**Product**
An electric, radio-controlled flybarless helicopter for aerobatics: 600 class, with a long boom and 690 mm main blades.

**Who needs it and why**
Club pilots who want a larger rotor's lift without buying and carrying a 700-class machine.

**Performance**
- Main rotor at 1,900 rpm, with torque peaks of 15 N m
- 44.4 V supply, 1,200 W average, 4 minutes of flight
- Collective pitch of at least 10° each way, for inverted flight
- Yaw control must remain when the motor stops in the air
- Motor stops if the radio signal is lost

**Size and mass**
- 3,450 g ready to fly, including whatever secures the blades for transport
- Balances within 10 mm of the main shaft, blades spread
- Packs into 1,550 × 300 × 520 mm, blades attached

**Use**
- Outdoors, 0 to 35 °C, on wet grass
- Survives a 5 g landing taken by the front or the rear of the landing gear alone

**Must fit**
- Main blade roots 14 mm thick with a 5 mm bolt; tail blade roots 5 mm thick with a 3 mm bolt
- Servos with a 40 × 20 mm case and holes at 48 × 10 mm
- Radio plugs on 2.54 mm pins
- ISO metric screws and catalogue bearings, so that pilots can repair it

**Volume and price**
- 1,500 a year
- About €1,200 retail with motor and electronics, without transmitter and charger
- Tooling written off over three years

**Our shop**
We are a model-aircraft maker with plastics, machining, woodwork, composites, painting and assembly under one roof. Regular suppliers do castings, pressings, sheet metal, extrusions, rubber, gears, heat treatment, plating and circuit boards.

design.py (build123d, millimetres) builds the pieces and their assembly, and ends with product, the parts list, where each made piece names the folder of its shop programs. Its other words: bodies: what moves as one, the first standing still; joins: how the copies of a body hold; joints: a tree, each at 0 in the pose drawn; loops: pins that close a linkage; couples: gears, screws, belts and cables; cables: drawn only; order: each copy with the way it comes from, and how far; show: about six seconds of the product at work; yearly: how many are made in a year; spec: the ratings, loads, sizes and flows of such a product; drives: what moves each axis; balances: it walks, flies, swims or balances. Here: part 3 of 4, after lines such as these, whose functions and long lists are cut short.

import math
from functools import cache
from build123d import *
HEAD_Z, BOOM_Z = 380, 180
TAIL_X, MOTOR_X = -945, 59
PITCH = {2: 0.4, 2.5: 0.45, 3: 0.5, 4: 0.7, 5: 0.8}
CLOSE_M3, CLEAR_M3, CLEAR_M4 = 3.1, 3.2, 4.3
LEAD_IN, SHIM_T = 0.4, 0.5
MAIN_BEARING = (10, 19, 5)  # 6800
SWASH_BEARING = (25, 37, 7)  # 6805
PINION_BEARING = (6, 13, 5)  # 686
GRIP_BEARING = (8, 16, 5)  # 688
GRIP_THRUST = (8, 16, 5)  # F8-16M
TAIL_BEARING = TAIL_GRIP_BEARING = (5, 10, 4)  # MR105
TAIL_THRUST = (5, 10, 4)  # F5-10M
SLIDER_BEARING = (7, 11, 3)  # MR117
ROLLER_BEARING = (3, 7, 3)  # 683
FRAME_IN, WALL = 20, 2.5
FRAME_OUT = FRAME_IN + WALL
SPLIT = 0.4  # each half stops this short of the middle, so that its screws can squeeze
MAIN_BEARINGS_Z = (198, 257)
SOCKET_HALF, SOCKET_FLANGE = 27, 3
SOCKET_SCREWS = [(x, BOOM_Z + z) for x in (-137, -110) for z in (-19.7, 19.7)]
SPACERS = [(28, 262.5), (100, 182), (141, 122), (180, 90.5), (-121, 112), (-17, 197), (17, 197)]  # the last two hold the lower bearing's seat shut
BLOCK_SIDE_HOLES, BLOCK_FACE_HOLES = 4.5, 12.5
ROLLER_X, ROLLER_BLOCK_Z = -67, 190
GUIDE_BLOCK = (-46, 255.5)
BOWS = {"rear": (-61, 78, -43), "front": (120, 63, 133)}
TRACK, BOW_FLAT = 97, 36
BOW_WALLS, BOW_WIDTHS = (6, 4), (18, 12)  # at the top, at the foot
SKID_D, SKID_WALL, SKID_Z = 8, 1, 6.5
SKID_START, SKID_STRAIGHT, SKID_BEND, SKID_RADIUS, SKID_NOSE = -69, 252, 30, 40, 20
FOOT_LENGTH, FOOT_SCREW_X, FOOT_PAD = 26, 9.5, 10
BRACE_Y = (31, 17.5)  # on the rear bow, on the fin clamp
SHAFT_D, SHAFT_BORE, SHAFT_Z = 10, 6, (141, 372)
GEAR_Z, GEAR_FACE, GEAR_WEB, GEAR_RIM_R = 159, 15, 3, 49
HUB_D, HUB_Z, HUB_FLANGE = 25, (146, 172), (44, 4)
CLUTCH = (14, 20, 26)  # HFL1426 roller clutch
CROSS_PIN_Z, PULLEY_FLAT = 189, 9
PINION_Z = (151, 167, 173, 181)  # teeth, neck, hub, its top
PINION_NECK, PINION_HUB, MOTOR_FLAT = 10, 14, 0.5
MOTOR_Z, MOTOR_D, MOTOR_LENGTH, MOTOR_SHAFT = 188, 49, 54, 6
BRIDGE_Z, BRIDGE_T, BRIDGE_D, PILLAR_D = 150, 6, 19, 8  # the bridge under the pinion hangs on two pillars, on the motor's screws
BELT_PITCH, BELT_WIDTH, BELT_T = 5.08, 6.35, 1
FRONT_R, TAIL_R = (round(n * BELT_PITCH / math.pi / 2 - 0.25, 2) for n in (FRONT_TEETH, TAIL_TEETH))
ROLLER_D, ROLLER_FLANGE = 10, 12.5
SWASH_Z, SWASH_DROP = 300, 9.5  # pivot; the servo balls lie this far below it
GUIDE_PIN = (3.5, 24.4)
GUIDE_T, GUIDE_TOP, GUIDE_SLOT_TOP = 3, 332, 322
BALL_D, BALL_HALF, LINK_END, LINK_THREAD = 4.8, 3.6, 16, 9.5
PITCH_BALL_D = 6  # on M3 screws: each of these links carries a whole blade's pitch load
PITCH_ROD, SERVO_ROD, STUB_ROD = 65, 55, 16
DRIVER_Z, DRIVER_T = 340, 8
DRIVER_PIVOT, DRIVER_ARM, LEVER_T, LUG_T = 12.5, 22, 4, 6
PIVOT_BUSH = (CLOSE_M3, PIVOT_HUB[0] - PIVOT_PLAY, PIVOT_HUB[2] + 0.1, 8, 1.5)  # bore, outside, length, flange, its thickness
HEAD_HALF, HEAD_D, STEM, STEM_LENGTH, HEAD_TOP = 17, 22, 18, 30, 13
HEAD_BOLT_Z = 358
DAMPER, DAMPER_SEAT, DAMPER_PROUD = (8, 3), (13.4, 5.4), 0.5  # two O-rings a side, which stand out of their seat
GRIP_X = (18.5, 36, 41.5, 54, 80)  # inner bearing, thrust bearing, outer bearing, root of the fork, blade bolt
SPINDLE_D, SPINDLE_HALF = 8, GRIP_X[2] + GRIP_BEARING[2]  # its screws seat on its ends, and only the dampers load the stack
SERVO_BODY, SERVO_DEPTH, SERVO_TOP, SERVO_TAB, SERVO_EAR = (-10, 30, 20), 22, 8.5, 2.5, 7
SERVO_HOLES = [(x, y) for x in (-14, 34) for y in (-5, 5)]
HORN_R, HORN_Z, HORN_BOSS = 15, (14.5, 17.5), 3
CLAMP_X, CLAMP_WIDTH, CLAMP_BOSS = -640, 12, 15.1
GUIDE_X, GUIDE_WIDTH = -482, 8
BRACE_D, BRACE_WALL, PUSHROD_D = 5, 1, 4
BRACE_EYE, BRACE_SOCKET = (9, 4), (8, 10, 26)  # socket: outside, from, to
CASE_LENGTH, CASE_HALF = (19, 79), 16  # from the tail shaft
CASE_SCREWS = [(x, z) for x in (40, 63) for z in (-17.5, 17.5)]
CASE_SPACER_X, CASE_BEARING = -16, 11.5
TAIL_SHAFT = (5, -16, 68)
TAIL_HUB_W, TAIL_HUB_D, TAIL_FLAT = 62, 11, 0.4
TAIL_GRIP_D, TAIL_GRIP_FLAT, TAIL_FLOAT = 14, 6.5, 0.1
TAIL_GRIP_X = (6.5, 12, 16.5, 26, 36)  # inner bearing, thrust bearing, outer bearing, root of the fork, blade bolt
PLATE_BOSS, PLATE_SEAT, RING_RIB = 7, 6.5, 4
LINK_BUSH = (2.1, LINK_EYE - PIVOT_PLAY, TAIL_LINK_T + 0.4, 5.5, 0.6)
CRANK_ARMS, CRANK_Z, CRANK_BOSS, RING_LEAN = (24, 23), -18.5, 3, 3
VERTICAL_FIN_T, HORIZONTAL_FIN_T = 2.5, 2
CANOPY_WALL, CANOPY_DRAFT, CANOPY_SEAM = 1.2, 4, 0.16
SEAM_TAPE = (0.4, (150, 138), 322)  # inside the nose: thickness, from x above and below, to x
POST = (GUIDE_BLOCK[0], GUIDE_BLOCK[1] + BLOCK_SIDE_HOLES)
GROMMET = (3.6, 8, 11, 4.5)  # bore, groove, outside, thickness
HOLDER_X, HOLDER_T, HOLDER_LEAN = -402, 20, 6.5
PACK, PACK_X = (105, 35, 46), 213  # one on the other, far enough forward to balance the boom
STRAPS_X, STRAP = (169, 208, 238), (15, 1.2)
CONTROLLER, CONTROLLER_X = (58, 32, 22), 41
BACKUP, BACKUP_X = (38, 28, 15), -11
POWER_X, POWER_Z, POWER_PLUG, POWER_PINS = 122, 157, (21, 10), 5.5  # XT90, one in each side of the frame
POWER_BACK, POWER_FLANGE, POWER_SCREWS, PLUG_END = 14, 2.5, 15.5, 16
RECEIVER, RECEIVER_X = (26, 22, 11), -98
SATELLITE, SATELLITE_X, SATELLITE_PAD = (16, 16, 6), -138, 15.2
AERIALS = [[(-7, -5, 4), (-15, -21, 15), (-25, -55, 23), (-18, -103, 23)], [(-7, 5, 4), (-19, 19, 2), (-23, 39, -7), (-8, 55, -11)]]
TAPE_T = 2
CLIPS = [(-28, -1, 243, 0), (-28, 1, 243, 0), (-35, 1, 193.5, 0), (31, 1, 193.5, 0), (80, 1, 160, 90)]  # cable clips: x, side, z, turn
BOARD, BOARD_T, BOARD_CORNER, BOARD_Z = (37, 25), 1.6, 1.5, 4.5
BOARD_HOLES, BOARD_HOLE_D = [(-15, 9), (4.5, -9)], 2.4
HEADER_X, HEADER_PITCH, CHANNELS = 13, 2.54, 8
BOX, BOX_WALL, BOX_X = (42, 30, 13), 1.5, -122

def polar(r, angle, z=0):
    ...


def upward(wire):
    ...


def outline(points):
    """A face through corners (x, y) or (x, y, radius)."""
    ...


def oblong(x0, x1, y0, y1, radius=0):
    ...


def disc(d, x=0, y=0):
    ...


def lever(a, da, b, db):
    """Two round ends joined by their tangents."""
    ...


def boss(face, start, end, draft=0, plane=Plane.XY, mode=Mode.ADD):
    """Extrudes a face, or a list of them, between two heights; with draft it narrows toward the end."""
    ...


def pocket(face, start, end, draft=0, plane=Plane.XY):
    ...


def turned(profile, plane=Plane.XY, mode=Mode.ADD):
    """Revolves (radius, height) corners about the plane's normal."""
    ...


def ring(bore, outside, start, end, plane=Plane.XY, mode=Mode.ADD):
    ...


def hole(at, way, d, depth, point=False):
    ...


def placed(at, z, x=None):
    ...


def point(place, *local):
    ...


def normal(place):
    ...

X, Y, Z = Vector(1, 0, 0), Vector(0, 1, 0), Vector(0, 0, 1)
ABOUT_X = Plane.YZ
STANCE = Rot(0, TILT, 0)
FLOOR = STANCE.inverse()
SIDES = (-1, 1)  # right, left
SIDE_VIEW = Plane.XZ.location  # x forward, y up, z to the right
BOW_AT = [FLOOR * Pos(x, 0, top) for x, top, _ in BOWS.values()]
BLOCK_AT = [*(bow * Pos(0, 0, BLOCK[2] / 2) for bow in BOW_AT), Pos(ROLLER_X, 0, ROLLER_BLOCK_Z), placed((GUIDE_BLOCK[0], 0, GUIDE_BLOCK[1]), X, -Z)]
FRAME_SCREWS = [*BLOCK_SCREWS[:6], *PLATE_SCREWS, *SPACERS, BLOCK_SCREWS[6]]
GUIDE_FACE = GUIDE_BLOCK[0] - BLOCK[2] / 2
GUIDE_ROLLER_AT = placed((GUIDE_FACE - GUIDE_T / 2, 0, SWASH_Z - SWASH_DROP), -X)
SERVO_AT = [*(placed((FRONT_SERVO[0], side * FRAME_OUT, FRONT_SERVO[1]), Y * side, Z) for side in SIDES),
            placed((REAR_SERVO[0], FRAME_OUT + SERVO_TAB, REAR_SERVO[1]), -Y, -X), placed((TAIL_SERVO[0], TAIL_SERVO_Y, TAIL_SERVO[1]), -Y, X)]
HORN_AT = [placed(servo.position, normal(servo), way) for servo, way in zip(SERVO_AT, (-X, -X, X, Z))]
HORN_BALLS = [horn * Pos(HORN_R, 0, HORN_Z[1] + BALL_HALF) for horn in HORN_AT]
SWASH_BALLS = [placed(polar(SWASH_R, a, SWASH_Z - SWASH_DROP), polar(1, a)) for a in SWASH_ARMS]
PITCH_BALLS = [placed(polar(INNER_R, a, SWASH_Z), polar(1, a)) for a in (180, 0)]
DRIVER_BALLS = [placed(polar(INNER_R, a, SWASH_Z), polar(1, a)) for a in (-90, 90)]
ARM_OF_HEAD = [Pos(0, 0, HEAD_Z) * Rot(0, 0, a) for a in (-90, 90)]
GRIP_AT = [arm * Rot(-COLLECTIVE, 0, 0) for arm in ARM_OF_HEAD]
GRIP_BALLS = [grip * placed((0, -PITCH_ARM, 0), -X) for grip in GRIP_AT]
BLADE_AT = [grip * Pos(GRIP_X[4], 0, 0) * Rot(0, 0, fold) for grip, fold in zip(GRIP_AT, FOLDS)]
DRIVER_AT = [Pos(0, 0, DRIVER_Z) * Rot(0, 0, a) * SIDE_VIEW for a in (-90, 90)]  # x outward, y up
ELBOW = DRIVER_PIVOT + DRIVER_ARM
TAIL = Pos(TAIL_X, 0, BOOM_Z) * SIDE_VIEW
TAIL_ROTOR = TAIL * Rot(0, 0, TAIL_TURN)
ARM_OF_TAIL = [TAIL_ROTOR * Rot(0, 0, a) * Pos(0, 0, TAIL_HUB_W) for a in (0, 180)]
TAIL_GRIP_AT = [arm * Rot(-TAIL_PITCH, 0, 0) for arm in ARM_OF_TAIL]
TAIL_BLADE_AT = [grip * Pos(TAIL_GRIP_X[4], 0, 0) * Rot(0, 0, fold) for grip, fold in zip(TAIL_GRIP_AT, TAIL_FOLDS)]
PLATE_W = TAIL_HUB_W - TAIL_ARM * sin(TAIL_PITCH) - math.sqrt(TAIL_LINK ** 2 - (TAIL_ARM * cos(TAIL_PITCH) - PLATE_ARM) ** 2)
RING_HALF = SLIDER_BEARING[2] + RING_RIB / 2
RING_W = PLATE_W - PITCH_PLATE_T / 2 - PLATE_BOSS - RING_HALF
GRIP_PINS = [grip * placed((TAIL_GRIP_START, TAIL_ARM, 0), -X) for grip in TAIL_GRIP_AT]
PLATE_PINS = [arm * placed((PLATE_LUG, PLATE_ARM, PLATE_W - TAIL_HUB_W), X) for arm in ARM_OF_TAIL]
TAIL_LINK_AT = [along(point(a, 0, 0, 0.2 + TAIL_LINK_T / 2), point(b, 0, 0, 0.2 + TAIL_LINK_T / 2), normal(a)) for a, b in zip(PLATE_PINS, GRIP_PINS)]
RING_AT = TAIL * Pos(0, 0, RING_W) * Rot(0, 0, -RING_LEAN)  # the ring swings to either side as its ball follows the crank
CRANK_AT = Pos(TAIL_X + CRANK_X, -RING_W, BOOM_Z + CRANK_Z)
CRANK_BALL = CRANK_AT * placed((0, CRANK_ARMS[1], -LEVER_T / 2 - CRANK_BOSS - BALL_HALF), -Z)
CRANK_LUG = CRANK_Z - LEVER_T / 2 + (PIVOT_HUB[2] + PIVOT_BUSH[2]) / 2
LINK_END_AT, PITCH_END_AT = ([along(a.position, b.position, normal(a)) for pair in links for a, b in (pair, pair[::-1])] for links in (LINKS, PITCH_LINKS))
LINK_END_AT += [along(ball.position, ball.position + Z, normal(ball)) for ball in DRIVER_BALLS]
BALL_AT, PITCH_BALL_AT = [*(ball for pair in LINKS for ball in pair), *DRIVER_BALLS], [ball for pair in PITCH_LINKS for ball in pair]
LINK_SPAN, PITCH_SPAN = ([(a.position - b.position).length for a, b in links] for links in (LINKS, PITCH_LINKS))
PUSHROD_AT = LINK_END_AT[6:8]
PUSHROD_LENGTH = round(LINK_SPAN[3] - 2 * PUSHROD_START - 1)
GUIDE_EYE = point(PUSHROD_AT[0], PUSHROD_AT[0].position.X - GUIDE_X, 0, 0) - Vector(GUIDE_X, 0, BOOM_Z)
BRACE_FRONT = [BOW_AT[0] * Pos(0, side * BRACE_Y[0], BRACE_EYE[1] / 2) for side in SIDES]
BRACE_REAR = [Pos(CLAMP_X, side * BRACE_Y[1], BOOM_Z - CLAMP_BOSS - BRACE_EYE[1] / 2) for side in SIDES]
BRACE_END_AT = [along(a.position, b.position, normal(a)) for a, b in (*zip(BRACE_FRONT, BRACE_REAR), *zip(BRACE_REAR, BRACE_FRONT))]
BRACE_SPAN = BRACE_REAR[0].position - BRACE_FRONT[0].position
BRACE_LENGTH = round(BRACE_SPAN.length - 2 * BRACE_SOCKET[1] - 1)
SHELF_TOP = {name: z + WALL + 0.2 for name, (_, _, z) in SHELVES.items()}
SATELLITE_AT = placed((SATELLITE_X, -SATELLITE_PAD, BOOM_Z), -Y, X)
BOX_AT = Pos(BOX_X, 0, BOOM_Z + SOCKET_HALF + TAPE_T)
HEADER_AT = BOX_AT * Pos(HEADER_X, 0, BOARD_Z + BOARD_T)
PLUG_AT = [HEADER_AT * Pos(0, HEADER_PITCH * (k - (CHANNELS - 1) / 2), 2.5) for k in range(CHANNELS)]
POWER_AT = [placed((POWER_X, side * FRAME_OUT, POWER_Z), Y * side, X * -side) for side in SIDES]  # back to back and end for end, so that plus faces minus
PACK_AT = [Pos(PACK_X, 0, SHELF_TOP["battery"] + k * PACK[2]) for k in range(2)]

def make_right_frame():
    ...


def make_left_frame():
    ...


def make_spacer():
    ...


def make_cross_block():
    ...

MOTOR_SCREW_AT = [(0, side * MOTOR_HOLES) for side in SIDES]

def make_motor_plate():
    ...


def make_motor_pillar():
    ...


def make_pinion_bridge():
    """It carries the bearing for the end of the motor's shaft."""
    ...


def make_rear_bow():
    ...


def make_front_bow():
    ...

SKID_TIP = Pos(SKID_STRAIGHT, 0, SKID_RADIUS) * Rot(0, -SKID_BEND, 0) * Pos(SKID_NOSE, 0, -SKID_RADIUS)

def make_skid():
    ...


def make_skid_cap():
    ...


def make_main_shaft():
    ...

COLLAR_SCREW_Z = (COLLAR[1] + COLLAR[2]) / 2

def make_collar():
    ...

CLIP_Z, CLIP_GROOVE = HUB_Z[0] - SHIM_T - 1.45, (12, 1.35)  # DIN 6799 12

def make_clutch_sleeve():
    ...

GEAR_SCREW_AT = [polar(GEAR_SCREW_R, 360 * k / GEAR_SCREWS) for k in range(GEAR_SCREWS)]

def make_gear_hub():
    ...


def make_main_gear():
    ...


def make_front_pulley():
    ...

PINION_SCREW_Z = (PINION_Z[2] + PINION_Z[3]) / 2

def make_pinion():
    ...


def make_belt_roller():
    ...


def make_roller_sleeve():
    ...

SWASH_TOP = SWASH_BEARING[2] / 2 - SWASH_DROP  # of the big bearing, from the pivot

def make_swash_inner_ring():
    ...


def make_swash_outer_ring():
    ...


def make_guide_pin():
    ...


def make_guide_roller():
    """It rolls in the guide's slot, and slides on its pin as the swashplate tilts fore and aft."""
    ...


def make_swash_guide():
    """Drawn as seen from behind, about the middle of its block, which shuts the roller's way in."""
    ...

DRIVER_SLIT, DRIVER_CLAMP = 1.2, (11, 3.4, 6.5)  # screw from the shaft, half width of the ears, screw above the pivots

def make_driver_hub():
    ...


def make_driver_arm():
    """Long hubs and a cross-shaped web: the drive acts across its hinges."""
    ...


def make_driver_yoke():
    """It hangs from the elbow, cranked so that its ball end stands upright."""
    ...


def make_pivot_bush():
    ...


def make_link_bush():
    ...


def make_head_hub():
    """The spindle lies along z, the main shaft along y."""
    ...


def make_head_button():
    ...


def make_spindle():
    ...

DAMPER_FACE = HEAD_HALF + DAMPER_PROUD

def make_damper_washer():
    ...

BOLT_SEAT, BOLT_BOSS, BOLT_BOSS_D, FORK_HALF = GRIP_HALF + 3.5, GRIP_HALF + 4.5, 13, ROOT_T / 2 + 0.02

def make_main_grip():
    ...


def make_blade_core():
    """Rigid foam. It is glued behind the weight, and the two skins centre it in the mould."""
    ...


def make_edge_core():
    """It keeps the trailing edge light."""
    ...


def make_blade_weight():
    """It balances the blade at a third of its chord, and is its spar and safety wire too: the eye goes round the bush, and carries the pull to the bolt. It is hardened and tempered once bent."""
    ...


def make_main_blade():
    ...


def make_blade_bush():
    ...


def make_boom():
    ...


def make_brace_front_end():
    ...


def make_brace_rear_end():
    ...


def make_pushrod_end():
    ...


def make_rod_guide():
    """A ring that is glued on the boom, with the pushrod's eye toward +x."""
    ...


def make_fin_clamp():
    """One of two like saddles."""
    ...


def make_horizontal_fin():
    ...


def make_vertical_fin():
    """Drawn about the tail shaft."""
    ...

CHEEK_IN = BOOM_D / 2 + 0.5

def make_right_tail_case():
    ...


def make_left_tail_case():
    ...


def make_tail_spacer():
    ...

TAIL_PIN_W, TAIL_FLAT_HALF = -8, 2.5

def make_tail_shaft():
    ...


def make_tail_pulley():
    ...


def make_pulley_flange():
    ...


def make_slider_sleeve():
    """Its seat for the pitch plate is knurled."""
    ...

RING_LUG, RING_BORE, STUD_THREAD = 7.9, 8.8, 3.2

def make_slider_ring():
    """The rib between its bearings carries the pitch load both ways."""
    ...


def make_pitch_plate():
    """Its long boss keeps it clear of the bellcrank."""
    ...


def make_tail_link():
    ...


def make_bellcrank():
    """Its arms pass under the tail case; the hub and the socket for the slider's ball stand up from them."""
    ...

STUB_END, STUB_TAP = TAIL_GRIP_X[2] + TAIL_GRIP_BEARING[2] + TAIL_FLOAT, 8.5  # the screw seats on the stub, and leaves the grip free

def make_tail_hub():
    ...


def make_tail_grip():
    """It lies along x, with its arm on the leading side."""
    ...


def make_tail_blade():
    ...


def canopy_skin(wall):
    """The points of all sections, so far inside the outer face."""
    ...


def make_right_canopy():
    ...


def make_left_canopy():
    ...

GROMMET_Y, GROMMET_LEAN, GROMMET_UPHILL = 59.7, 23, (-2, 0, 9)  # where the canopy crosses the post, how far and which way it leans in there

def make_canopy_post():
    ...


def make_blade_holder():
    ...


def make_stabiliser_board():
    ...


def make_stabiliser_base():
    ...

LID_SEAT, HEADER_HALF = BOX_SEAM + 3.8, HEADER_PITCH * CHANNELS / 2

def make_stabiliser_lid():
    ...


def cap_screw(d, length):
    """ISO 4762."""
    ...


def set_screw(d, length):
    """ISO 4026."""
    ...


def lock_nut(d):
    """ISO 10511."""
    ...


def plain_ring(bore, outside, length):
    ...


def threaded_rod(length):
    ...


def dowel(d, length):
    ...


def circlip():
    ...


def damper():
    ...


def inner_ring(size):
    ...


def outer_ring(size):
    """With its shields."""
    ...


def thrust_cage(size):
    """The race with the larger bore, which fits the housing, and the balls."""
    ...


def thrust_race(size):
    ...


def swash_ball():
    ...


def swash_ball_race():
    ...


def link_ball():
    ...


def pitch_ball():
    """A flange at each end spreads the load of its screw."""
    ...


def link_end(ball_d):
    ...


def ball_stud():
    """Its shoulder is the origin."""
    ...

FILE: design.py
def servo_case():
    rear, front, width = SERVO_BODY
    with BuildPart() as case:
        boss(oblong(rear, front, -width / 2, width / 2, 1.5), -SERVO_DEPTH, SERVO_TOP)
        boss(oblong(rear - SERVO_EAR, front + SERVO_EAR, -width / 2 + 0.5, width / 2 - 0.5, 1.5), 0, SERVO_TAB)
        boss(disc(12), SERVO_TOP, SERVO_TOP + 0.6)
        hole((0, 0, SERVO_TOP + 1), -Z, 6.06, 7)
        with Locations(*SERVO_HOLES):
            Hole(3.4 / 2)
    return case.part


def servo_output():
    with BuildPart() as output:
        ring(0, 6, SERVO_TOP - 5.95, HORN_Z[1] - 1.2)
        hole((0, 0, HORN_Z[1]), -Z, 2.5, 8)
    return output.part


def servo_horn():
    with BuildPart() as horn:
        boss(lever((0, 0), 9, (HORN_R, 0), 5), *HORN_Z)
        boss(disc(9), HORN_Z[0] - HORN_BOSS, HORN_Z[0])
        pocket(disc(6), HORN_Z[0] - HORN_BOSS, HORN_Z[1] - 1.2)  # the spline
        Hole(2.7 / 2, 20)
        hole((HORN_R, 0, HORN_Z[1]), -Z, 2, 5)
    return horn.part


def motor_stator():
    """Its mounting face is the origin."""
    with BuildPart() as stator:
        turned([(0, 0), (19, 0), (19, 3.2), (MOTOR_D / 2 - 0.5, 5), (MOTOR_D / 2 - 0.5, 9), (8, 9), (8, 12), (20, 12), (20, 47), (0, 47)])
        Hole(MOTOR_SHAFT / 2 + 0.03)
        for x, y in MOTOR_SCREW_AT:
            hole((x, y, 0), Z, 4, 8)
    return stator.part


def motor_rotor():
    r, bottom = MOTOR_D / 2, BRIDGE_Z - PINION_BEARING[2] - MOTOR_Z
    with BuildPart() as rotor:
        turned([(0, bottom), (MOTOR_SHAFT / 2, bottom), (MOTOR_SHAFT / 2, 47.05), (20.4, 47.05), (20.4, 9.5), (r, 9.5), (r, MOTOR_LENGTH - 4), (r - 6, MOTOR_LENGTH), (0, MOTOR_LENGTH)])
        pocket(oblong(-5, 5, -5, MOTOR_FLAT - MOTOR_SHAFT / 2), PINION_Z[2] - MOTOR_Z, PINION_Z[3] - MOTOR_Z)
        for k in range(6):
            hole(polar(13, 60 * k, MOTOR_LENGTH), -Z, 8, 7.5)
    return rotor.part


def belt():
    """Round the front pulley and the rollers, with a quarter twist in the boom, and round the tail pulley."""
    roller, half = Vector(ROLLER_X, BLOCK_FACE_HOLES), BELT_WIDTH / 2
    leave = roller.get_angle(X) - math.degrees(math.acos((FRONT_R + BELT_T + ROLLER_D / 2) / roller.length))
    twist_x, run = (ROLLER_X - 10, TAIL_X + 10), BLOCK_FACE_HOLES - ROLLER_D / 2 - BELT_T / 2

    def edge(out):
        big, small = FRONT_R + out, ROLLER_D / 2 + BELT_T - out
        left = [polar(big, leave), *(roller - polar(small, a) for a in (leave, (leave + 90) / 2, 90)), Vector(twist_x[0], roller.Y - small)]
        edges = [Edge.make_three_point_arc(left[0], (big, 0), (left[0].X, -left[0].Y))]
        for p in (left, [Vector(q.X, -q.Y) for q in left]):
            edges += [Edge.make_line(*p[:2]), Edge.make_three_point_arc(*p[1:4]), Edge.make_line(*p[3:])]
        return edges, left[4].Y

    (inside, near), (outside, far) = edge(0), edge(BELT_T)
    with BuildPart() as part:
        boss(upward(Wire([*inside, *outside, *(Edge.make_line((twist_x[0], side * near), (twist_x[0], side * far)) for side in SIDES)])), -half, half)
        for side in SIDES:
            sections = [Rot(-90 * t, 0, 0) * Plane.YZ.offset(twist_x[0] + (twist_x[1] - twist_x[0]) * t).location * Pos(side * (run + (TAIL_R + BELT_T / 2 - run) * t), 0)
                        * oblong(-BELT_T / 2, BELT_T / 2, -half, half) for t in (k / 6 for k in range(7))]
            add(Solid.make_loft([section.outer_wire() for section in sections]))
        wrap = lambda r, x: outline([(x, -r), (x, r), (TAIL_X - r, r, r), (TAIL_X - r, -r, r)])
        boss(wrap(TAIL_R + BELT_T, twist_x[1]), -half, half, plane=Plane.XZ)
        pocket(wrap(TAIL_R, twist_x[1]), -half, half, plane=Plane.XZ)
    return part.part


@cache
def rounded_box(length, width, height, radius):
    with BuildPart() as box:
        boss(oblong(-length / 2, length / 2, -width / 2, width / 2, radius), 0, height)
    return box.part


def pack():
    with BuildPart() as cells:
        boss(oblong(-PACK[1] / 2, PACK[1] / 2, 0, PACK[2], 2.5), -PACK[0] / 2, PACK[0] / 2, plane=ABOUT_X)
    return cells.part


def over_frame(*heights):
    return [(FRAME_OUT, z) for z in heights]


def strap(corners):
    """A hook-and-loop strap over the top of the packs, and round these corners (y, z) below. Its overlap is left off."""
    side = [*corners, (PACK[1] / 2 - 0.2, SHELF_TOP["battery"] + 2 * PACK[2])]
    hull = outline([*side, *((-y, z) for y, z in side[::-1])])
    with BuildPart() as band:
        boss(upward(hull.outer_wire().offset_2d(STRAP[1])), -STRAP[0] / 2, STRAP[0] / 2, plane=ABOUT_X)
        pocket(hull, -STRAP[0], STRAP[0], plane=ABOUT_X)
    return band.part


def controller():
    length, width, height = CONTROLLER
    with BuildPart() as case:
        boss(oblong(-length / 2, length / 2, -width / 2, width / 2, 2), 0, height - 5)
        for k in range(-3, 4):
            boss(oblong(4 - length / 2, length / 2 - 4, 4 * k - 0.8, 4 * k + 0.8), height - 5, height)
    return case.part


def power_outline(inset=0):
    """Plus lies at the square end, minus at the bevelled one."""
    x, y = (size / 2 - inset for size in POWER_PLUG)
    return outline([(-x, -y), (x - 2, -y), (x, 2 - y), (x, y - 2), (x - 2, y), (-x, y)])


def power_socket():
    """It stands on its flange. The leads leave through the back and sides of the cap over its solder cups."""
    with BuildPart() as socket:
        boss(power_outline(), -POWER_BACK, 7)
        boss(oblong(-POWER_SCREWS - 3.5, POWER_SCREWS + 3.5, -6.5, 6.5, 3), 0, POWER_FLANGE)
        pocket(power_outline(1), -5, 7)
        with Locations(*((way * POWER_SCREWS, 0) for way in SIDES)):
            Hole(CLEAR_M3 / 2)
    return socket.part


def power_plug():
    with BuildPart() as plug:
        boss(power_outline(0.98), -5, 7)
        boss(power_outline(), 7, PLUG_END)
    return plug.part


def cable_clip():
    """The leads run along x."""
    with BuildPart() as clip:
        boss(oblong(-5, 5, -6, 6, 1), 0, 1)
        boss(outline([(4, 1), (5, 1), (5, 5.4, 1), (-4.5, 5.4), (-4.5, 2.2), (-3.5, 2.2), (-3.5, 4.4), (4, 4.4)]), -2.5, 2.5, plane=ABOUT_X)
    return clip.part


def satellite():
    """With its two aerial wires."""
    case = rounded_box(*SATELLITE, 2)
    with BuildPart() as receiver:
        add(case)
        for points in AERIALS:
            with BuildLine() as wire:
                Spline(*points)
            with BuildSketch(Plane(wire.line @ 0, z_dir=wire.line % 0)):
                Circle(0.5)
            sweep()
    return receiver.part


def servo_header():
    with BuildPart() as header:
        boss(oblong(-3.8, 3.8, -HEADER_HALF, HEADER_HALF), 0, 2.5)
        with Locations((0, 0, 5.5)), GridLocations(HEADER_PITCH, HEADER_PITCH, 3, CHANNELS):
            Box(0.64, 0.64, 6)
    return header.part


def servo_plug():
    with BuildPart() as plug:
        boss(outline([(-3.9, -1.25), (3.3, -1.25), (3.9, -0.65), (3.9, 1.25), (-3.9, 1.25)]), 0, 14)
        with Locations((0, 0, 3.5)), GridLocations(HEADER_PITCH, HEADER_PITCH, 3, 1):
            Box(0.6, 0.6, 7, mode=Mode.SUBTRACT)
    return plug.part


def seam_tape(way):
    """As it lies inside the upper (1) or lower (-1) seam, trimmed narrower toward the nose."""
    thickness, start, end = SEAM_TAPE
    sections = []
    for row in canopy_skin(CANOPY_WALL + CANOPY_SEAM / 2):
        if start[way < 0] <= row[0].X <= end:
            half = row[::way][:3]
            across = [*(Vector(p.X, p.Y, -p.Z) for p in half[:0:-1]), *half]
            sections.append(Wire.make_polygon([*across, *(p - Y * way * thickness for p in across[::-1])]))
    return Solid.make_loft(sections)


def grommet():
    """As it sits, askew between the post and the slope of the canopy."""
    bore, groove, outside, thickness = GROMMET
    half, gap = thickness / 2, CANOPY_WALL / 2
    with BuildPart() as part:
        turned([(0, -half), (outside / 2, -half, 1.2), (outside / 2, -gap), (groove / 2, -gap), (groove / 2, gap), (outside / 2, gap), (outside / 2, half, 1.2), (0, half)], Plane.XY.rotated((0, GROMMET_LEAN, 0)))
        Hole(bore / 2)
    return part.part


# ---------------------------------------------------------------- assembly

def put(piece, *places):
    """Copies of a piece, at places in the frame of the mechanics."""
    return [STANCE * place * piece for place in places]


def on_x(place, x, way=1):
    """At x along a place's x axis, with z pointing along it."""
    return place * placed((x, 0, 0), X * way)


def on_side(x, z, side, y=FRAME_OUT):
    return placed((x, side * y, z), Y * side, X)


FLIP = Rot(180, 0, 0)
SWASH_AT, HEAD_AT = Pos(0, 0, SWASH_Z), Pos(0, 0, HEAD_Z)
MOTOR_AT, BRIDGE_AT = Pos(MOTOR_X, 0, MOTOR_Z), Pos(MOTOR_X, 0, BRIDGE_Z)
MAIN_BEARING_AT = [Pos(0, 0, z) for z in MAIN_BEARINGS_Z]
ROLLER_AT = [Pos(ROLLER_X, side * BLOCK_FACE_HOLES, BOOM_Z) for side in SIDES]
ROLLER_BEARING_AT = [roller * Pos(0, 0, z) for roller in ROLLER_AT for z in (-ROLLER_BEARING[2], 0)]
SKID_AT = [FLOOR * Pos(SKID_START, side * TRACK, SKID_Z) for side in SIDES]
PIVOT_AT = [*(driver * Pos(x, 0, LUG_T / 2) for driver in DRIVER_AT for x in (DRIVER_PIVOT, ELBOW)), CRANK_AT * Pos(0, 0, CRANK_LUG - CRANK_Z) * FLIP]
TAIL_BEARING_AT = [TAIL * Pos(0, 0, CASE_BEARING), TAIL * FLIP * Pos(0, 0, CASE_BEARING)]
SLIDER_AT = TAIL_ROTOR * Pos(0, 0, PLATE_W)
SLIDER_BEARING_AT = [TAIL_ROTOR * Pos(0, 0, RING_W + z) for z in (-RING_HALF, RING_RIB / 2)]
CLAMP_AT = Pos(CLAMP_X, 0, BOOM_Z)
HOLDER_AT = Pos(HOLDER_X, 0, BOOM_Z) * Rot(0, -HOLDER_LEAN, 0) * Plane.YZ.location
GROMMET_AT = [placed((POST[0], side * GROMMET_Y, POST[1]), Y * side, GROMMET_UPHILL) for side in SIDES]


def grip_bearings(arms, places):
    return [on_x(arm, x) for arm in arms for x in (places[0], places[2])]


if __name__ == "__main__":
    assembly = Compound(children=[
        *put(make_right_frame(), SIDE_VIEW),  # Right frame
        *put(make_left_frame(), SIDE_VIEW),  # Left frame
        *put(make_spacer(), *(on_side(x, z, 1, 0) for x, z in SPACERS)),  # Spacer
        *put(make_cross_block(), *BLOCK_AT),  # Cross block
        *put(cap_screw(3, 8), *(on_side(x, z, side) for side in SIDES for x, z in FRAME_SCREWS)),  # Frame screw
        *put(cap_screw(3, 12), *(on_side(x, z, -1, SPLIT + SOCKET_FLANGE) for x, z in SOCKET_SCREWS)),  # Boom clamp screw
        *put(lock_nut(3), *(on_side(x, z, 1, SPLIT + SOCKET_FLANGE) for x, z in SOCKET_SCREWS)),  # Boom clamp nut
        *put(make_rear_bow(), BOW_AT[0]),  # Rear bow
        *put(make_front_bow(), BOW_AT[1]),  # Front bow
        *put(cap_screw(3, 12), *(at * Pos(0, side * BLOCK_FACE_HOLES, -BOW_WALLS[0]) * FLIP for at in BOW_AT for side in SIDES)),  # Bow screw
        *put(make_skid(), *SKID_AT),  # Skid
        *put(make_skid_cap(), *(end for skid in SKID_AT for end in (on_x(skid, 0, -1), on_x(skid * SKID_TIP, 0)))),  # Skid cap
        *put(set_screw(3, 6), *(FLOOR * Pos(foot + FOOT_SCREW_X, side * TRACK, SKID_Z + SKID_D / 2 + 6) for _, _, foot in BOWS.values() for side in SIDES)),  # Skid set screw

        *put(make_main_shaft(), Pos()),  # Main shaft
        *put(inner_ring(MAIN_BEARING), *MAIN_BEARING_AT),  # Main bearing inner
        *put(outer_ring(MAIN_BEARING), *MAIN_BEARING_AT),  # Main bearing outer
        *put(make_collar(), MAIN_BEARING_AT[1] * Pos(0, 0, MAIN_BEARING[2])),  # Collar
        *put(set_screw(4, 5), on_x(MAIN_BEARING_AT[1] * Pos(0, 0, MAIN_BEARING[2] + COLLAR_SCREW_Z), SHAFT_D / 2 + 5)),  # Collar set screw
        *put(make_clutch_sleeve(), Pos()),  # Clutch sleeve
        *put(plain_ring(*CLUTCH), Pos(0, 0, HUB_Z[0])),  # Roller clutch
        *put(make_gear_hub(), Pos()),  # Gear hub
        *put(make_main_gear(), Pos(0, 0, GEAR_Z)),  # Main gear
        *put(cap_screw(3, 8), *(Pos(at + Z * (GEAR_Z - GEAR_WEB / 2)) * FLIP for at in GEAR_SCREW_AT)),  # Gear screw
        *put(plain_ring(14.1, 22, SHIM_T), Pos(0, 0, CLIP_Z + 1.33)),  # Freewheel washer
        *put(circlip(), Pos(0, 0, CLIP_Z + 0.03)),  # Circlip
        *put(make_front_pulley(), Pos(0, 0, BOOM_Z)),  # Front pulley
        *put(cap_screw(3, 25), on_side(0, CROSS_PIN_Z, -1, PULLEY_FLAT)),  # Cross pin
        *put(lock_nut(3), on_side(0, CROSS_PIN_Z, 1, PULLEY_FLAT)),  # Cross pin nut

        *put(make_motor_plate(), MOTOR_AT),  # Motor plate
        *put(motor_stator(), MOTOR_AT),  # Motor stator
        *put(motor_rotor(), MOTOR_AT),  # Motor rotor
        *put(make_motor_pillar(), *(BRIDGE_AT * Pos(*at) for at in MOTOR_SCREW_AT)),  # Motor pillar
        *put(make_pinion_bridge(), BRIDGE_AT),  # Pinion bridge
        *put(inner_ring(PINION_BEARING), BRIDGE_AT * FLIP),  # Pinion bearing inner
        *put(outer_ring(PINION_BEARING), BRIDGE_AT * FLIP),  # Pinion bearing outer
        *put(cap_screw(4, 50), *(BRIDGE_AT * Pos(*at, -BRIDGE_T) * FLIP for at in MOTOR_SCREW_AT)),  # Motor screw
        *put(make_pinion(), Pos(MOTOR_X, 0, 0)),  # Pinion
        *put(set_screw(4, 4), on_side(MOTOR_X, PINION_SCREW_Z, -1, MOTOR_SHAFT / 2 - MOTOR_FLAT + 4)),  # Pinion set screw
        *put(belt(), Pos(0, 0, BOOM_Z)),  # Tail belt
        *put(make_belt_roller(), *ROLLER_AT),  # Belt roller
        *put(inner_ring(ROLLER_BEARING), *ROLLER_BEARING_AT),  # Roller bearing inner
        *put(outer_ring(ROLLER_BEARING), *ROLLER_BEARING_AT),  # Roller bearing outer
        *put(make_roller_sleeve(), *(at * Pos(0, 0, ROLLER_BEARING[2]) for at in ROLLER_AT)),  # Roller sleeve
        *put(cap_screw(3, 16), *(at * Pos(0, 0, -ROLLER_BEARING[2]) * FLIP for at in ROLLER_AT)),  # Roller screw

        *put(servo_case(), *SERVO_AT[:3]),  # Swash servo case
        *put(servo_output(), *SERVO_AT[:3]),  # Swash servo output
        *put(servo_case(), SERVO_AT[3]),  # Tail servo case
        *put(servo_output(), SERVO_AT[3]),  # Tail servo output
        *put(servo_horn(), *HORN_AT),  # Servo horn
        *put(cap_screw(2.5, 6), *(horn * Pos(0, 0, HORN_Z[1]) for horn in HORN_AT)),  # Horn screw
        *put(cap_screw(3, 8), *(at * (Pos(x, y, SERVO_TAB) if k < 2 else Pos(x, y, 0) * FLIP) for k, at in enumerate(SERVO_AT) for x, y in SERVO_HOLES)),  # Servo screw
        *put(link_end(BALL_D), *LINK_END_AT),  # Link end
        *put(link_ball(), *BALL_AT),  # Link ball
        *put(cap_screw(2, 10), *(ball * Pos(0, 0, BALL_HALF) for ball in HORN_BALLS)),  # Short ball screw
        *put(cap_screw(2, 12), *(ball * Pos(0, 0, BALL_HALF) for ball in (*SWASH_BALLS[:2], *DRIVER_BALLS, CRANK_BALL))),  # Ball screw
        *put(threaded_rod(SERVO_ROD), *(on_x(LINK_END_AT[2 * k], (LINK_SPAN[k] + SERVO_ROD) / 2) for k in (0, 1, 2))),  # Servo rod
        *put(threaded_rod(STUB_ROD), *(on_x(end, LINK_END + 7.5) for end in LINK_END_AT[6:])),  # Stub rod
        *put(link_end(PITCH_BALL_D), *PITCH_END_AT),  # Pitch link end
        *put(pitch_ball(), *PITCH_BALL_AT),  # Pitch ball
        *put(cap_screw(3, 16), *(ball * Pos(0, 0, BALL_HALF) for ball in GRIP_BALLS)),  # Arm ball screw
        *put(cap_screw(3, 12), *(ball * Pos(0, 0, BALL_HALF) for ball in PITCH_BALLS)),  # Pitch ball screw
        *put(threaded_rod(PITCH_ROD), *(on_x(PITCH_END_AT[2 * k], (PITCH_SPAN[k] + PITCH_ROD) / 2) for k in (0, 1))),  # Pitch rod

        *put(swash_ball(), SWASH_AT),  # Swash ball
        *put(swash_ball_race(), SWASH_AT),  # Swash ball race
        *put(make_swash_inner_ring(), SWASH_AT),  # Swash inner ring
        *put(inner_ring(SWASH_BEARING), SWASH_AT * Pos(0, 0, SWASH_TOP - SWASH_BEARING[2])),  # Swash bearing inner
        *put(outer_ring(SWASH_BEARING), SWASH_AT * Pos(0, 0, SWASH_TOP - SWASH_BEARING[2])),  # Swash bearing outer
        *put(make_swash_outer_ring(), SWASH_AT * Pos(0, 0, -SWASH_DROP)),  # Swash outer ring
        *put(make_guide_pin(), SWASH_BALLS[2] * Pos(0, 0, BALL_HALF)),  # Guide pin
        *put(make_guide_roller(), GUIDE_ROLLER_AT),  # Guide roller
        *put(cap_screw(2, 35), SWASH_BALLS[2] * Pos(0, 0, BALL_HALF + GUIDE_PIN[1])),  # Guide pin screw
        *put(make_swash_guide(), placed((GUIDE_FACE, 0, GUIDE_BLOCK[1]), -X, -Y)),  # Swash guide
        *put(cap_screw(3, 10), *(placed((GUIDE_FACE - GUIDE_T, side * BLOCK_FACE_HOLES, GUIDE_BLOCK[1]), -X) for side in SIDES)),  # Guide screw
        *put(make_driver_hub(), Pos(0, 0, DRIVER_Z)),  # Driver hub
        *put(cap_screw(3, 12), on_side(DRIVER_CLAMP[0], DRIVER_Z + DRIVER_CLAMP[2], 1, DRIVER_CLAMP[1])),  # Driver clamp screw
        *put(lock_nut(3), on_side(DRIVER_CLAMP[0], DRIVER_Z + DRIVER_CLAMP[2], -1, DRIVER_CLAMP[1])),  # Driver clamp nut
        *put(make_driver_arm(), *(at * Pos(DRIVER_PIVOT, 0, (LUG_T + PIVOT_BUSH[2]) / 2) for at in DRIVER_AT)),  # Driver arm
        *put(make_driver_yoke(), *(at * Pos(ELBOW, 0, 0) for at in DRIVER_AT)),  # Driver yoke
        *put(make_pivot_bush(), *PIVOT_AT),  # Pivot bush
        *put(cap_screw(3, 25), *(at * Pos(0, 0, PIVOT_BUSH[2] + PIVOT_BUSH[4]) for at in PIVOT_AT[:4])),  # Pivot screw
        *put(lock_nut(3), *(at * FLIP * Pos(0, 0, LUG_T) for at in PIVOT_AT[:4])),  # Pivot nut

        *put(make_head_hub(), HEAD_AT * SIDE_VIEW),  # Head hub
        *put(cap_screw(3, 25), on_side(0, HEAD_BOLT_Z, -1, STEM / 2)),  # Head bolt
        *put(lock_nut(3), on_side(0, HEAD_BOLT_Z, 1, STEM / 2)),  # Head nut
        *put(make_head_button(), HEAD_AT * Pos(0, 0, HEAD_TOP)),  # Head button
        *put(cap_screw(3, 6), HEAD_AT * Pos(0, 0, HEAD_TOP + 1.5)),  # Button screw
        *put(make_spindle(), HEAD_AT * SIDE_VIEW),  # Spindle
        *put(damper(), *(on_x(arm, DAMPER_FACE - (DAMPER_SEAT[1] + DAMPER_PROUD) * f) for arm in ARM_OF_HEAD for f in (0.75, 0.25))),  # Damper
        *put(make_damper_washer(), *(on_x(arm, DAMPER_FACE) for arm in ARM_OF_HEAD)),  # Damper washer
        *put(make_main_grip(), *GRIP_AT),  # Main grip
        *put(inner_ring(GRIP_BEARING), *grip_bearings(ARM_OF_HEAD, GRIP_X)),  # Grip bearing inner
        *put(outer_ring(GRIP_BEARING), *grip_bearings(ARM_OF_HEAD, GRIP_X)),  # Grip bearing outer
        *put(thrust_cage(GRIP_THRUST), *(on_x(arm, GRIP_X[1]) for arm in ARM_OF_HEAD)),  # Grip thrust cage
        *put(thrust_race(GRIP_THRUST), *(on_x(arm, GRIP_X[1] + GRIP_THRUST[2], -1) for arm in ARM_OF_HEAD)),  # Grip thrust race
        *put(plain_ring(8.1, 11, SHIM_T), *(on_x(arm, GRIP_X[2], -1) for arm in ARM_OF_HEAD)),  # Grip shim
        *put(plain_ring(5.3, 10, 1), *(on_x(arm, SPINDLE_HALF) for arm in ARM_OF_HEAD)),  # Spindle washer
        *put(cap_screw(5, 12), *(on_x(arm, SPINDLE_HALF + 1) for arm in ARM_OF_HEAD)),  # Spindle screw
        *put(make_main_blade(), *BLADE_AT),  # Main blade
        *put(make_blade_core(), *BLADE_AT),  # Blade core
        *put(make_edge_core(), *BLADE_AT),  # Edge core
        *put(make_blade_weight(), *BLADE_AT),  # Blade weight
        *put(make_blade_bush(), *BLADE_AT),  # Blade bush
        *put(cap_screw(5, 40), *(grip * Pos(GRIP_X[4], 0, BOLT_SEAT) for grip in GRIP_AT)),  # Blade bolt
        *put(lock_nut(5), *(grip * Pos(GRIP_X[4], 0, -BOLT_SEAT) * FLIP for grip in GRIP_AT)),  # Blade nut

        *put(make_boom(), Pos(0, 0, BOOM_Z)),  # Boom
        *put(make_rod_guide(), placed((GUIDE_X, 0, BOOM_Z), X, (0, GUIDE_EYE.Y, GUIDE_EYE.Z))),  # Rod guide
        *put(make_fin_clamp(), CLAMP_AT, CLAMP_AT * FLIP),  # Fin clamp
        *put(make_horizontal_fin(), CLAMP_AT * Pos(0, 0, CLAMP_BOSS)),  # Horizontal fin
        *put(cap_screw(3, 45), *(CLAMP_AT * Pos(0, side * BRACE_Y[1], CLAMP_BOSS + HORIZONTAL_FIN_T) for side in SIDES)),  # Fin clamp screw
        *put(plain_ring(BRACE_D - 2 * BRACE_WALL, BRACE_D, BRACE_LENGTH), *(on_x(end, (BRACE_SPAN.length - BRACE_LENGTH) / 2) for end in BRACE_END_AT[:2])),  # Brace
        *put(make_brace_front_end(), *BRACE_END_AT[:2]),  # Brace front end
        *put(make_brace_rear_end(), *BRACE_END_AT[2:]),  # Brace rear end
        *put(cap_screw(3, 16), *(at * Pos(0, 0, BRACE_EYE[1] / 2) for at in BRACE_FRONT)),  # Brace screw
        *put(lock_nut(3), *(at * FLIP * Pos(0, 0, BRACE_EYE[1] / 2 + z) for ends, z in ((BRACE_FRONT, BOW_WALLS[0]), (BRACE_REAR, 0)) for at in ends)),  # Brace nut
        *put(plain_ring(0, PUSHROD_D, PUSHROD_LENGTH), on_x(PUSHROD_AT[0], (LINK_SPAN[3] - PUSHROD_LENGTH) / 2)),  # Pushrod
        *put(make_pushrod_end(), *(end * Pos(LINK_END + 1, 0, 0) for end in PUSHROD_AT)),  # Pushrod end

        *put(make_right_tail_case(), TAIL),  # Right tail case
        *put(make_left_tail_case(), TAIL),  # Left tail case
        *put(make_vertical_fin(), TAIL * Pos(0, 0, -CASE_HALF - VERTICAL_FIN_T)),  # Vertical fin
        *put(cap_screw(3, 30), *(TAIL * Pos(x, y, -CASE_HALF - fin) * FLIP for (x, y), fin in zip(CASE_SCREWS, (VERTICAL_FIN_T, VERTICAL_FIN_T, 0, 0)))),  # Tail case screw
        *put(make_tail_spacer(), TAIL * Pos(CASE_SPACER_X, 0, 0)),  # Tail spacer
        *put(cap_screw(3, 8), *(at * Pos(CASE_SPACER_X, 0, CHEEK_IN + WALL) for at in (TAIL, TAIL * FLIP))),  # Tail spacer screw
        *put(inner_ring(TAIL_BEARING), *TAIL_BEARING_AT),  # Tail bearing inner
        *put(outer_ring(TAIL_BEARING), *TAIL_BEARING_AT),  # Tail bearing outer
        *put(make_tail_shaft(), TAIL_ROTOR),  # Tail shaft
        *put(make_tail_pulley(), TAIL_ROTOR),  # Tail pulley
        *put(make_pulley_flange(), TAIL_ROTOR),  # Pulley flange
        *put(dowel(2, 10), on_x(TAIL_ROTOR * Pos(0, 0, TAIL_PIN_W), -5)),  # Tail pulley pin
        *put(make_slider_sleeve(), SLIDER_AT),  # Slider sleeve
        *put(make_pitch_plate(), SLIDER_AT),  # Pitch plate
        *put(inner_ring(SLIDER_BEARING), *SLIDER_BEARING_AT),  # Slider bearing inner
        *put(outer_ring(SLIDER_BEARING), *SLIDER_BEARING_AT),  # Slider bearing outer
        *put(plain_ring(7.1, 8.3, RING_RIB), TAIL_ROTOR * Pos(0, 0, RING_W - RING_RIB / 2)),  # Slider shim
        *put(make_slider_ring(), RING_AT),  # Slider ring
        *put(ball_stud(), RING_AT * placed((0, -RING_LUG, 0), -Y)),  # Ball stud
        *put(make_bellcrank(), CRANK_AT),  # Bellcrank
        *put(cap_screw(3, 25), PIVOT_AT[4] * Pos(0, 0, PIVOT_BUSH[2] + PIVOT_BUSH[4])),  # Bellcrank bolt
        *put(lock_nut(3), PIVOT_AT[4] * FLIP * Pos(0, 0, LUG_T)),  # Bellcrank nut
        *put(make_tail_link(), *TAIL_LINK_AT),  # Tail link
        *put(make_link_bush(), *PLATE_PINS, *GRIP_PINS),  # Link bush
        *put(cap_screw(2, 8), *(pin * Pos(0, 0, LINK_BUSH[2] + LINK_BUSH[4]) for pin in (*PLATE_PINS, *GRIP_PINS))),  # Link screw
        *put(make_tail_hub(), ARM_OF_TAIL[0]),  # Tail hub
        *put(set_screw(3, 3), ARM_OF_TAIL[0] * placed((0, TAIL_SHAFT[0] / 2 - TAIL_FLAT + 3, 0), Y)),  # Tail hub set screw
        *put(make_tail_grip(), *TAIL_GRIP_AT),  # Tail grip
        *put(inner_ring(TAIL_GRIP_BEARING), *grip_bearings(ARM_OF_TAIL, TAIL_GRIP_X)),  # Tail grip bearing inner
        *put(outer_ring(TAIL_GRIP_BEARING), *grip_bearings(ARM_OF_TAIL, TAIL_GRIP_X)),  # Tail grip bearing outer
        *put(thrust_cage(TAIL_THRUST), *(on_x(arm, TAIL_GRIP_X[1]) for arm in ARM_OF_TAIL)),  # Tail thrust cage
        *put(thrust_race(TAIL_THRUST), *(on_x(arm, TAIL_GRIP_X[1] + TAIL_THRUST[2], -1) for arm in ARM_OF_TAIL)),  # Tail thrust race
        *put(plain_ring(5.1, 7, SHIM_T), *(on_x(arm, TAIL_GRIP_X[2], -1) for arm in ARM_OF_TAIL)),  # Tail shim
        *put(plain_ring(3.2, 7, 0.5), *(on_x(arm, STUB_END) for arm in ARM_OF_TAIL)),  # Tail grip washer
        *put(cap_screw(3, 8), *(on_x(arm, STUB_END + 0.5) for arm in ARM_OF_TAIL)),  # Tail grip screw
        *put(make_tail_blade(), *TAIL_BLADE_AT),  # Tail blade
        *put(cap_screw(3, 20), *(grip * Pos(TAIL_GRIP_X[4], 0, TAIL_GRIP_FLAT) for grip in TAIL_GRIP_AT)),  # Tail blade bolt
        *put(lock_nut(3), *(grip * Pos(TAIL_GRIP_X[4], 0, -TAIL_GRIP_FLAT) * FLIP for grip in TAIL_GRIP_AT)),  # Tail blade nut

        *put(pack(), *PACK_AT),  # Battery pack
        *put(strap(over_frame(84.2, 165.5)), Pos(STRAPS_X[0], 0, 0)),  # Rear strap
        *put(strap(over_frame(88.3, 143.3)), Pos(STRAPS_X[1], 0, 0)),  # Front strap
        *put(strap([(PACK[1] / 2, SHELF_TOP["battery"])]), Pos(STRAPS_X[2], 0, 0)),  # Pack strap
        *put(rounded_box(*CONTROLLER[:2], TAPE_T, 2), Pos(CONTROLLER_X, 0, SHELF_TOP["controller"])),  # Controller tape
        *put(controller(), Pos(CONTROLLER_X, 0, SHELF_TOP["controller"] + TAPE_T)),  # Speed controller
        *put(rounded_box(BACKUP[0] - 8, BACKUP[1], TAPE_T, 2), Pos(BACKUP_X, 0, SHELF_TOP["backup"])),  # Backup tape
        *put(rounded_box(*BACKUP, 2), Pos(BACKUP_X, 0, SHELF_TOP["backup"] + TAPE_T)),  # Backup battery
        *put(power_socket(), *POWER_AT),  # Power socket
        *put(cap_screw(3, 8), *(at * Pos(way * POWER_SCREWS, 0, POWER_FLANGE) for at in POWER_AT for way in SIDES)),  # Socket screw
        *put(power_plug(), *POWER_AT),  # Power plug
        *put(rounded_box(*RECEIVER[:2], TAPE_T, 2), Pos(RECEIVER_X, 0, SHELF_TOP["receiver"])),  # Receiver tape
        *put(rounded_box(*RECEIVER, 2), Pos(RECEIVER_X, 0, SHELF_TOP["receiver"] + TAPE_T)),  # Receiver
        *put(rounded_box(SATELLITE[0], 10, TAPE_T, 1), SATELLITE_AT),  # Satellite tape
        *put(satellite(), SATELLITE_AT * Pos(0, 3, TAPE_T)),  # Satellite receiver
        *put(rounded_box(BOX[0] - 2, BOX[1] - 2, TAPE_T, 2), BOX_AT * Pos(0, 0, -TAPE_T)),  # Stabiliser tape
        *put(make_stabiliser_base(), BOX_AT),  # Stabiliser base
        *put(make_stabiliser_board(), BOX_AT * Pos(0, 0, BOARD_Z)),  # Stabiliser board
        *put(make_stabiliser_lid(), BOX_AT),  # Stabiliser lid
        *put(cap_screw(2, 8), *(BOX_AT * Pos(x, y, LID_SEAT) for x, y in BOARD_HOLES)),  # Stabiliser screw
        *put(servo_header(), HEADER_AT),  # Servo header
        *put(servo_plug(), *PLUG_AT),  # Servo plug
        *put(cable_clip(), *(on_side(x, z, side) * Rot(0, 0, turn) for x, side, z, turn in CLIPS)),  # Cable clip

        *put(make_canopy_post(), *(on_side(*POST, side) for side in SIDES)),  # Canopy post
        *put(make_right_canopy(), SIDE_VIEW),  # Right canopy
        *put(make_left_canopy(), SIDE_VIEW),  # Left canopy
        *put(seam_tape(1), SIDE_VIEW),  # Upper seam tape
        *put(seam_tape(-1), SIDE_VIEW),  # Lower seam tape
        *put(grommet(), *GROMMET_AT),  # Grommet
        *put(make_blade_holder(), HOLDER_AT),  # Blade holder
    ])


# ---------------------------------------------------------------- product

def copies(name, *numbers):
    return [f"{name}-{k}" for k in numbers or (1,)]


def first(*names):
    return [f"{name}-1" for name in names]


def where(at):
    """A point or a place of the mechanics, in the frame of the floor."""
    return [round(v, 4) for v in point(STANCE, *(at.position if isinstance(at, Location) else at))]


def way(direction):
    return where(normal(direction) if isinstance(direction, Location) else direction)


def x_of(place):
    return Plane(place).x_dir


def made(material, finish, *names):
    return {name: {"folder": name.lower().replace(" ", "_"), "material": material, "finish": finish} for name in names}


def standard(part, *names, finish="blackened steel"):
    return {name: {"bought": part, "finish": finish} for name in names}


def unit(part, material, finish, grams, **more):
    """A bought unit; grams by piece."""
    return {name: {"bought": part, "material": material, "finish": finish, "grams": g, **more} for name, g in grams.items()}


def thread(d, start, end, male=False):
    return {"male": male, "d": d, "pitch": PITCH[d], "from": list(start), "to": list(end)}


def shanked_bolt(d, length, shank, grams):
    """Its plain shank lies in every face that shears it."""
    return unit(f"socket cap bolt M{d} x {length}, 12.9, with {shank} plain shank", STEEL, "blackened steel", grams, threads=[thread(d, (0, 0, -shank), (0, 0, -length), True)])


def joint(name, kind, on, moves, at, axis, **more):
    return {"name": name, "type": kind, "on": on, "moves": moves, "at": where(at), "axis": way(axis), **more}


def step(names, source, travel=40, **more):
    return {"put": names.split(", ") if isinstance(names, str) else names, "from": way(source), "travel": travel, **more}


def group(name, start, *steps):
    return {"group": name, "steps": [{"put": [start]}, *steps]}


def bearing_step(name, k, source, travel=30):
    return step(f"{name} inner-{k}, {name} outer-{k}", source, travel)


BLACK, BRIGHT, ANODISED, STEEL = "black plastic", "aluminium", "black anodised", "steel"
PIECES = {
    **made("PA6-GF30", BLACK, "Right frame", "Left frame", "Rear bow", "Front bow", "Main grip", "Swash guide", "Driver hub", "Driver arm", "Driver yoke", "Fin clamp", "Brace front end", "Brace rear end",
           "Right tail case", "Left tail case", "Slider ring", "Pitch plate", "Bellcrank", "Tail link", "Tail blade"),
    **made("PA6", BLACK, "Skid cap", "Rod guide"),
    **made("acetal (POM)", BLACK, "Main gear", "Front pulley", "Tail pulley", "Pulley flange"),
    **made("ABS", BLACK, "Stabiliser base", "Stabiliser lid"),
    **made("ABS", "#d7f514 paint", "Right canopy", "Left canopy"),
    **made("bakelite", "white paint", "Main blade"),
    **made("foam", "grey foam", "Blade core", "Edge core"),
    **made("foam", "#2fa07a foam", "Blade holder"),
    **made("phenolic laminate", "#1c1c1e plastic", "Horizontal fin", "Vertical fin"),
    **made("aluminium 6061-T6", BRIGHT, "Spacer", "Cross block", "Motor plate", "Motor pillar", "Pinion bridge", "Skid", "Collar", "Belt roller", "Tail spacer", "Pushrod end"),
    **made("aluminium 6061-T6", ANODISED, "Head button", "Swash inner ring", "Swash outer ring"),
    **made("aluminium 6063-T6", "polished aluminium", "Boom"),
    **made("aluminium 7075-T6", ANODISED, "Head hub", "Canopy post"),
    **made("aluminium 7075-T6", BRIGHT, "Tail grip", "Gear hub"),
    **made("hardened shaft steel", STEEL, "Main shaft", "Spindle", "Tail shaft"),
    **made("case-hardening steel 16MnCr5", STEEL, "Clutch sleeve", "Pinion"),
    **made("alloy steel 42CrMo4", STEEL, "Tail hub"),
    **made("stainless steel 303", STEEL, "Guide pin"),
    **made("brass C360", "brass", "Roller sleeve", "Guide roller", "Pivot bush", "Link bush", "Damper washer", "Blade bush", "Slider sleeve"),
    **made("steel C45", STEEL, "Blade weight"),
    **made("FR4", "green", "Stabiliser board"),
    **standard("ISO4762 M2x8", "Link screw", "Stabiliser screw", finish=STEEL), **standard("ISO4762 M2x10", "Short ball screw", finish=STEEL),
    **standard("ISO4762 M2x12", "Ball screw", finish=STEEL), **standard("ISO4762 M2x35", "Guide pin screw", finish=STEEL),
    **standard("ISO4762 M2.5x6", "Horn screw"), **standard("ISO4762 M3x6", "Button screw"),
    **standard("ISO4762 M3x8", "Servo screw", "Socket screw", "Frame screw", "Gear screw", "Tail spacer screw", "Tail grip screw"), **standard("ISO4762 M3x10", "Guide screw"),
    **standard("ISO4762 M3x12", "Boom clamp screw", "Bow screw", "Driver clamp screw", "Pitch ball screw"), **standard("ISO4762 M3x16", "Roller screw", "Brace screw", "Arm ball screw"),
    **standard("ISO4762 M3x25", "Pivot screw", "Bellcrank bolt"), **standard("ISO4762 M3x30", "Tail case screw"), **standard("ISO4762 M3x45", "Fin clamp screw"),
    **standard("ISO4762 M4x50", "Motor screw"), **standard("ISO4762 M5x12", "Spindle screw"),
    **shanked_bolt(3, 25, 17, {"Head bolt": 1.8, "Cross pin": 1.8}), **shanked_bolt(3, 20, 12, {"Tail blade bolt": 1.5}), **shanked_bolt(5, 40, 30, {"Blade bolt": 7.6}),
    **standard("ISO4026 M3x6", "Skid set screw"), **standard("ISO4026 M3x3", "Tail hub set screw"),
    **standard("ISO4026 M4x4", "Pinion set screw"), **standard("ISO4026 M4x5", "Collar set screw"),
    **standard("ISO10511 M3", "Boom clamp nut", "Cross pin nut", "Driver clamp nut", "Pivot nut", "Head nut", "Brace nut", "Bellcrank nut", "Tail blade nut", finish="zinc steel"),
    **standard("ISO7040 M5", "Blade nut", finish="zinc steel"), **standard("ISO7089 M5", "Spindle washer", finish=STEEL), **standard("ISO7089 M3", "Tail grip washer", finish=STEEL),
    **standard("ISO2338 2x10", "Tail pulley pin", finish=STEEL), **standard("DIN6799 12", "Circlip"),
    **standard(f"ROD M2.5x{SERVO_ROD}", "Servo rod", finish=STEEL), **standard(f"ROD M2.5x{PITCH_ROD}", "Pitch rod", finish=STEEL), **standard(f"ROD M2.5x{STUB_ROD}", "Stub rod", finish=STEEL),
    **unit("O-ring 8 x 3, NBR 90 Shore A", "rubber NBR", "black rubber", {"Damper": 0.3}),
    **standard("BEARING 6800", "Main bearing inner", "Main bearing outer", finish=STEEL), **standard("BEARING 6805", "Swash bearing inner", "Swash bearing outer", finish=STEEL),
    **standard("BEARING 683", "Roller bearing inner", "Roller bearing outer", finish=STEEL), **standard("BEARING 686", "Pinion bearing inner", "Pinion bearing outer", finish=STEEL),
    **standard("BEARING 688", "Grip bearing inner", "Grip bearing outer", finish=STEEL),
    **unit("ball bearing MR105ZZ 5 x 10 x 4", STEEL, STEEL, {"Tail bearing inner": 0.4, "Tail bearing outer": 0.9, "Tail grip bearing inner": 0.4, "Tail grip bearing outer": 0.9}),
    **unit("ball bearing MR117ZZ 7 x 11 x 3", STEEL, STEEL, {"Slider bearing inner": 0.3, "Slider bearing outer": 0.5}),
    **unit("thrust ball bearing F8-16M 8 x 16 x 5", STEEL, STEEL, {"Grip thrust cage": 2.6, "Grip thrust race": 1.4}),
    **unit("thrust ball bearing F5-10M 5 x 10 x 4", STEEL, STEEL, {"Tail thrust cage": 0.8, "Tail thrust race": 0.5}),
    **unit("spherical plain bearing GEG10 10 x 22 x 12", STEEL, STEEL, {"Swash ball": 13, "Swash ball race": 8}),
    **unit("roller clutch with bearings HFL1426 14 x 20 x 26", STEEL, STEEL, {"Roller clutch": 20}),
    **unit("shim 8 x 11 x 0.5", STEEL, STEEL, {"Grip shim": 0.2}), **unit("shim 5 x 7 x 0.5", STEEL, STEEL, {"Tail shim": 0.07}),
    **unit("spacer 7 x 8.3 x 4", STEEL, STEEL, {"Slider shim": 0.5}), **unit("hardened shim 14 x 22 x 0.5", STEEL, STEEL, {"Freewheel washer": 0.9}),
    # A rod forms its own tight thread in a link's nylon end, which locks it
    **unit("ball link M2.5 with 4.8 mm ball", "PA6", BLACK, {"Link end": 0.25}, threads=[thread(2.5, (LINK_END, 0, 0), (LINK_END - LINK_THREAD, 0, 0))]),
    **unit("ball link M2.5 with 4.8 mm ball", STEEL, STEEL, {"Link ball": 0.4}),
    **unit("ball link M2.5 with 6 mm ball", "PA6", BLACK, {"Pitch link end": 0.3}, threads=[thread(2.5, (LINK_END, 0, 0), (LINK_END - LINK_THREAD, 0, 0))]),
    **unit("ball link M2.5 with 6 mm ball", STEEL, STEEL, {"Pitch ball": 0.7}),
    **unit("ball stud 4.8 mm M2", STEEL, STEEL, {"Ball stud": 0.6}, threads=[thread(2, (0, 0, 0), (0, 0, -STUD_THREAD), True)]),
    **unit("brushless outrunner motor 4035, 440 rpm/V, 50.4 V 100 A", "aluminium", ANODISED, {"Motor stator": 280},
           threads=[thread(4, (x, y, 0), (x, y, 8)) for x, y in MOTOR_SCREW_AT]),
    **unit("brushless outrunner motor 4035, 440 rpm/V, 50.4 V 100 A", STEEL, "#b8962e paint", {"Motor rotor": 155}),
    **unit("digital servo 40 x 20, 6 V 2 A, 1.5 N m", "PA6", BLACK, {"Swash servo case": 44}),
    **unit("digital servo 40 x 20, 6 V 2 A, 1.5 N m", STEEL, STEEL, {"Swash servo output": 2}, threads=[thread(2.5, (0, 0, HORN_Z[1] - 1.2), (0, 0, HORN_Z[1] - 8))]),
    **unit("digital tail servo 40 x 20, 6 V 2.5 A, 1.2 N m", "PA6", BLACK, {"Tail servo case": 44}),
    **unit("digital tail servo 40 x 20, 6 V 2.5 A, 1.2 N m", STEEL, STEEL, {"Tail servo output": 2}, threads=[thread(2.5, (0, 0, HORN_Z[1] - 1.2), (0, 0, HORN_Z[1] - 8))]),
    **unit("servo horn 15 mm, 25-tooth spline", "aluminium", BRIGHT, {"Servo horn": 1.2}, threads=[thread(2, (HORN_R, 0, HORN_Z[1]), (HORN_R, 0, HORN_Z[0]))]),
    **unit(f"pultruded carbon tube 5 x 3 x {BRACE_LENGTH}", "carbon fibre", "#1c1c1e plastic", {"Brace": 10.5}),
    **unit(f"pultruded carbon rod 4 x {PUSHROD_LENGTH}", "carbon fibre", "#1c1c1e plastic", {"Pushrod": 14}),
    **unit("timing belt 800 XL 025", "rubber", "black rubber", {"Tail belt": 22}),
    **unit("lithium polymer battery pack 6S 22.2 V 2200 mAh 45C with balancer lead", "lithium polymer", "#2f4f8f plastic", {"Battery pack": 375}),
    **unit("hook-and-loop strap 15 x 350", "fabric", "black fabric", {"Rear strap": 3, "Front strap": 3, "Pack strap": 3}),
    **unit("self-adhesive cable clip 10 x 12", "PA6", BLACK, {"Cable clip": 0.2}),
    **unit("speed controller 50.4 V 100 A with governor, low-voltage cut-out and 5.6 V 10 A radio supply", "aluminium", "#e8c820 plastic", {"Speed controller": 130}),
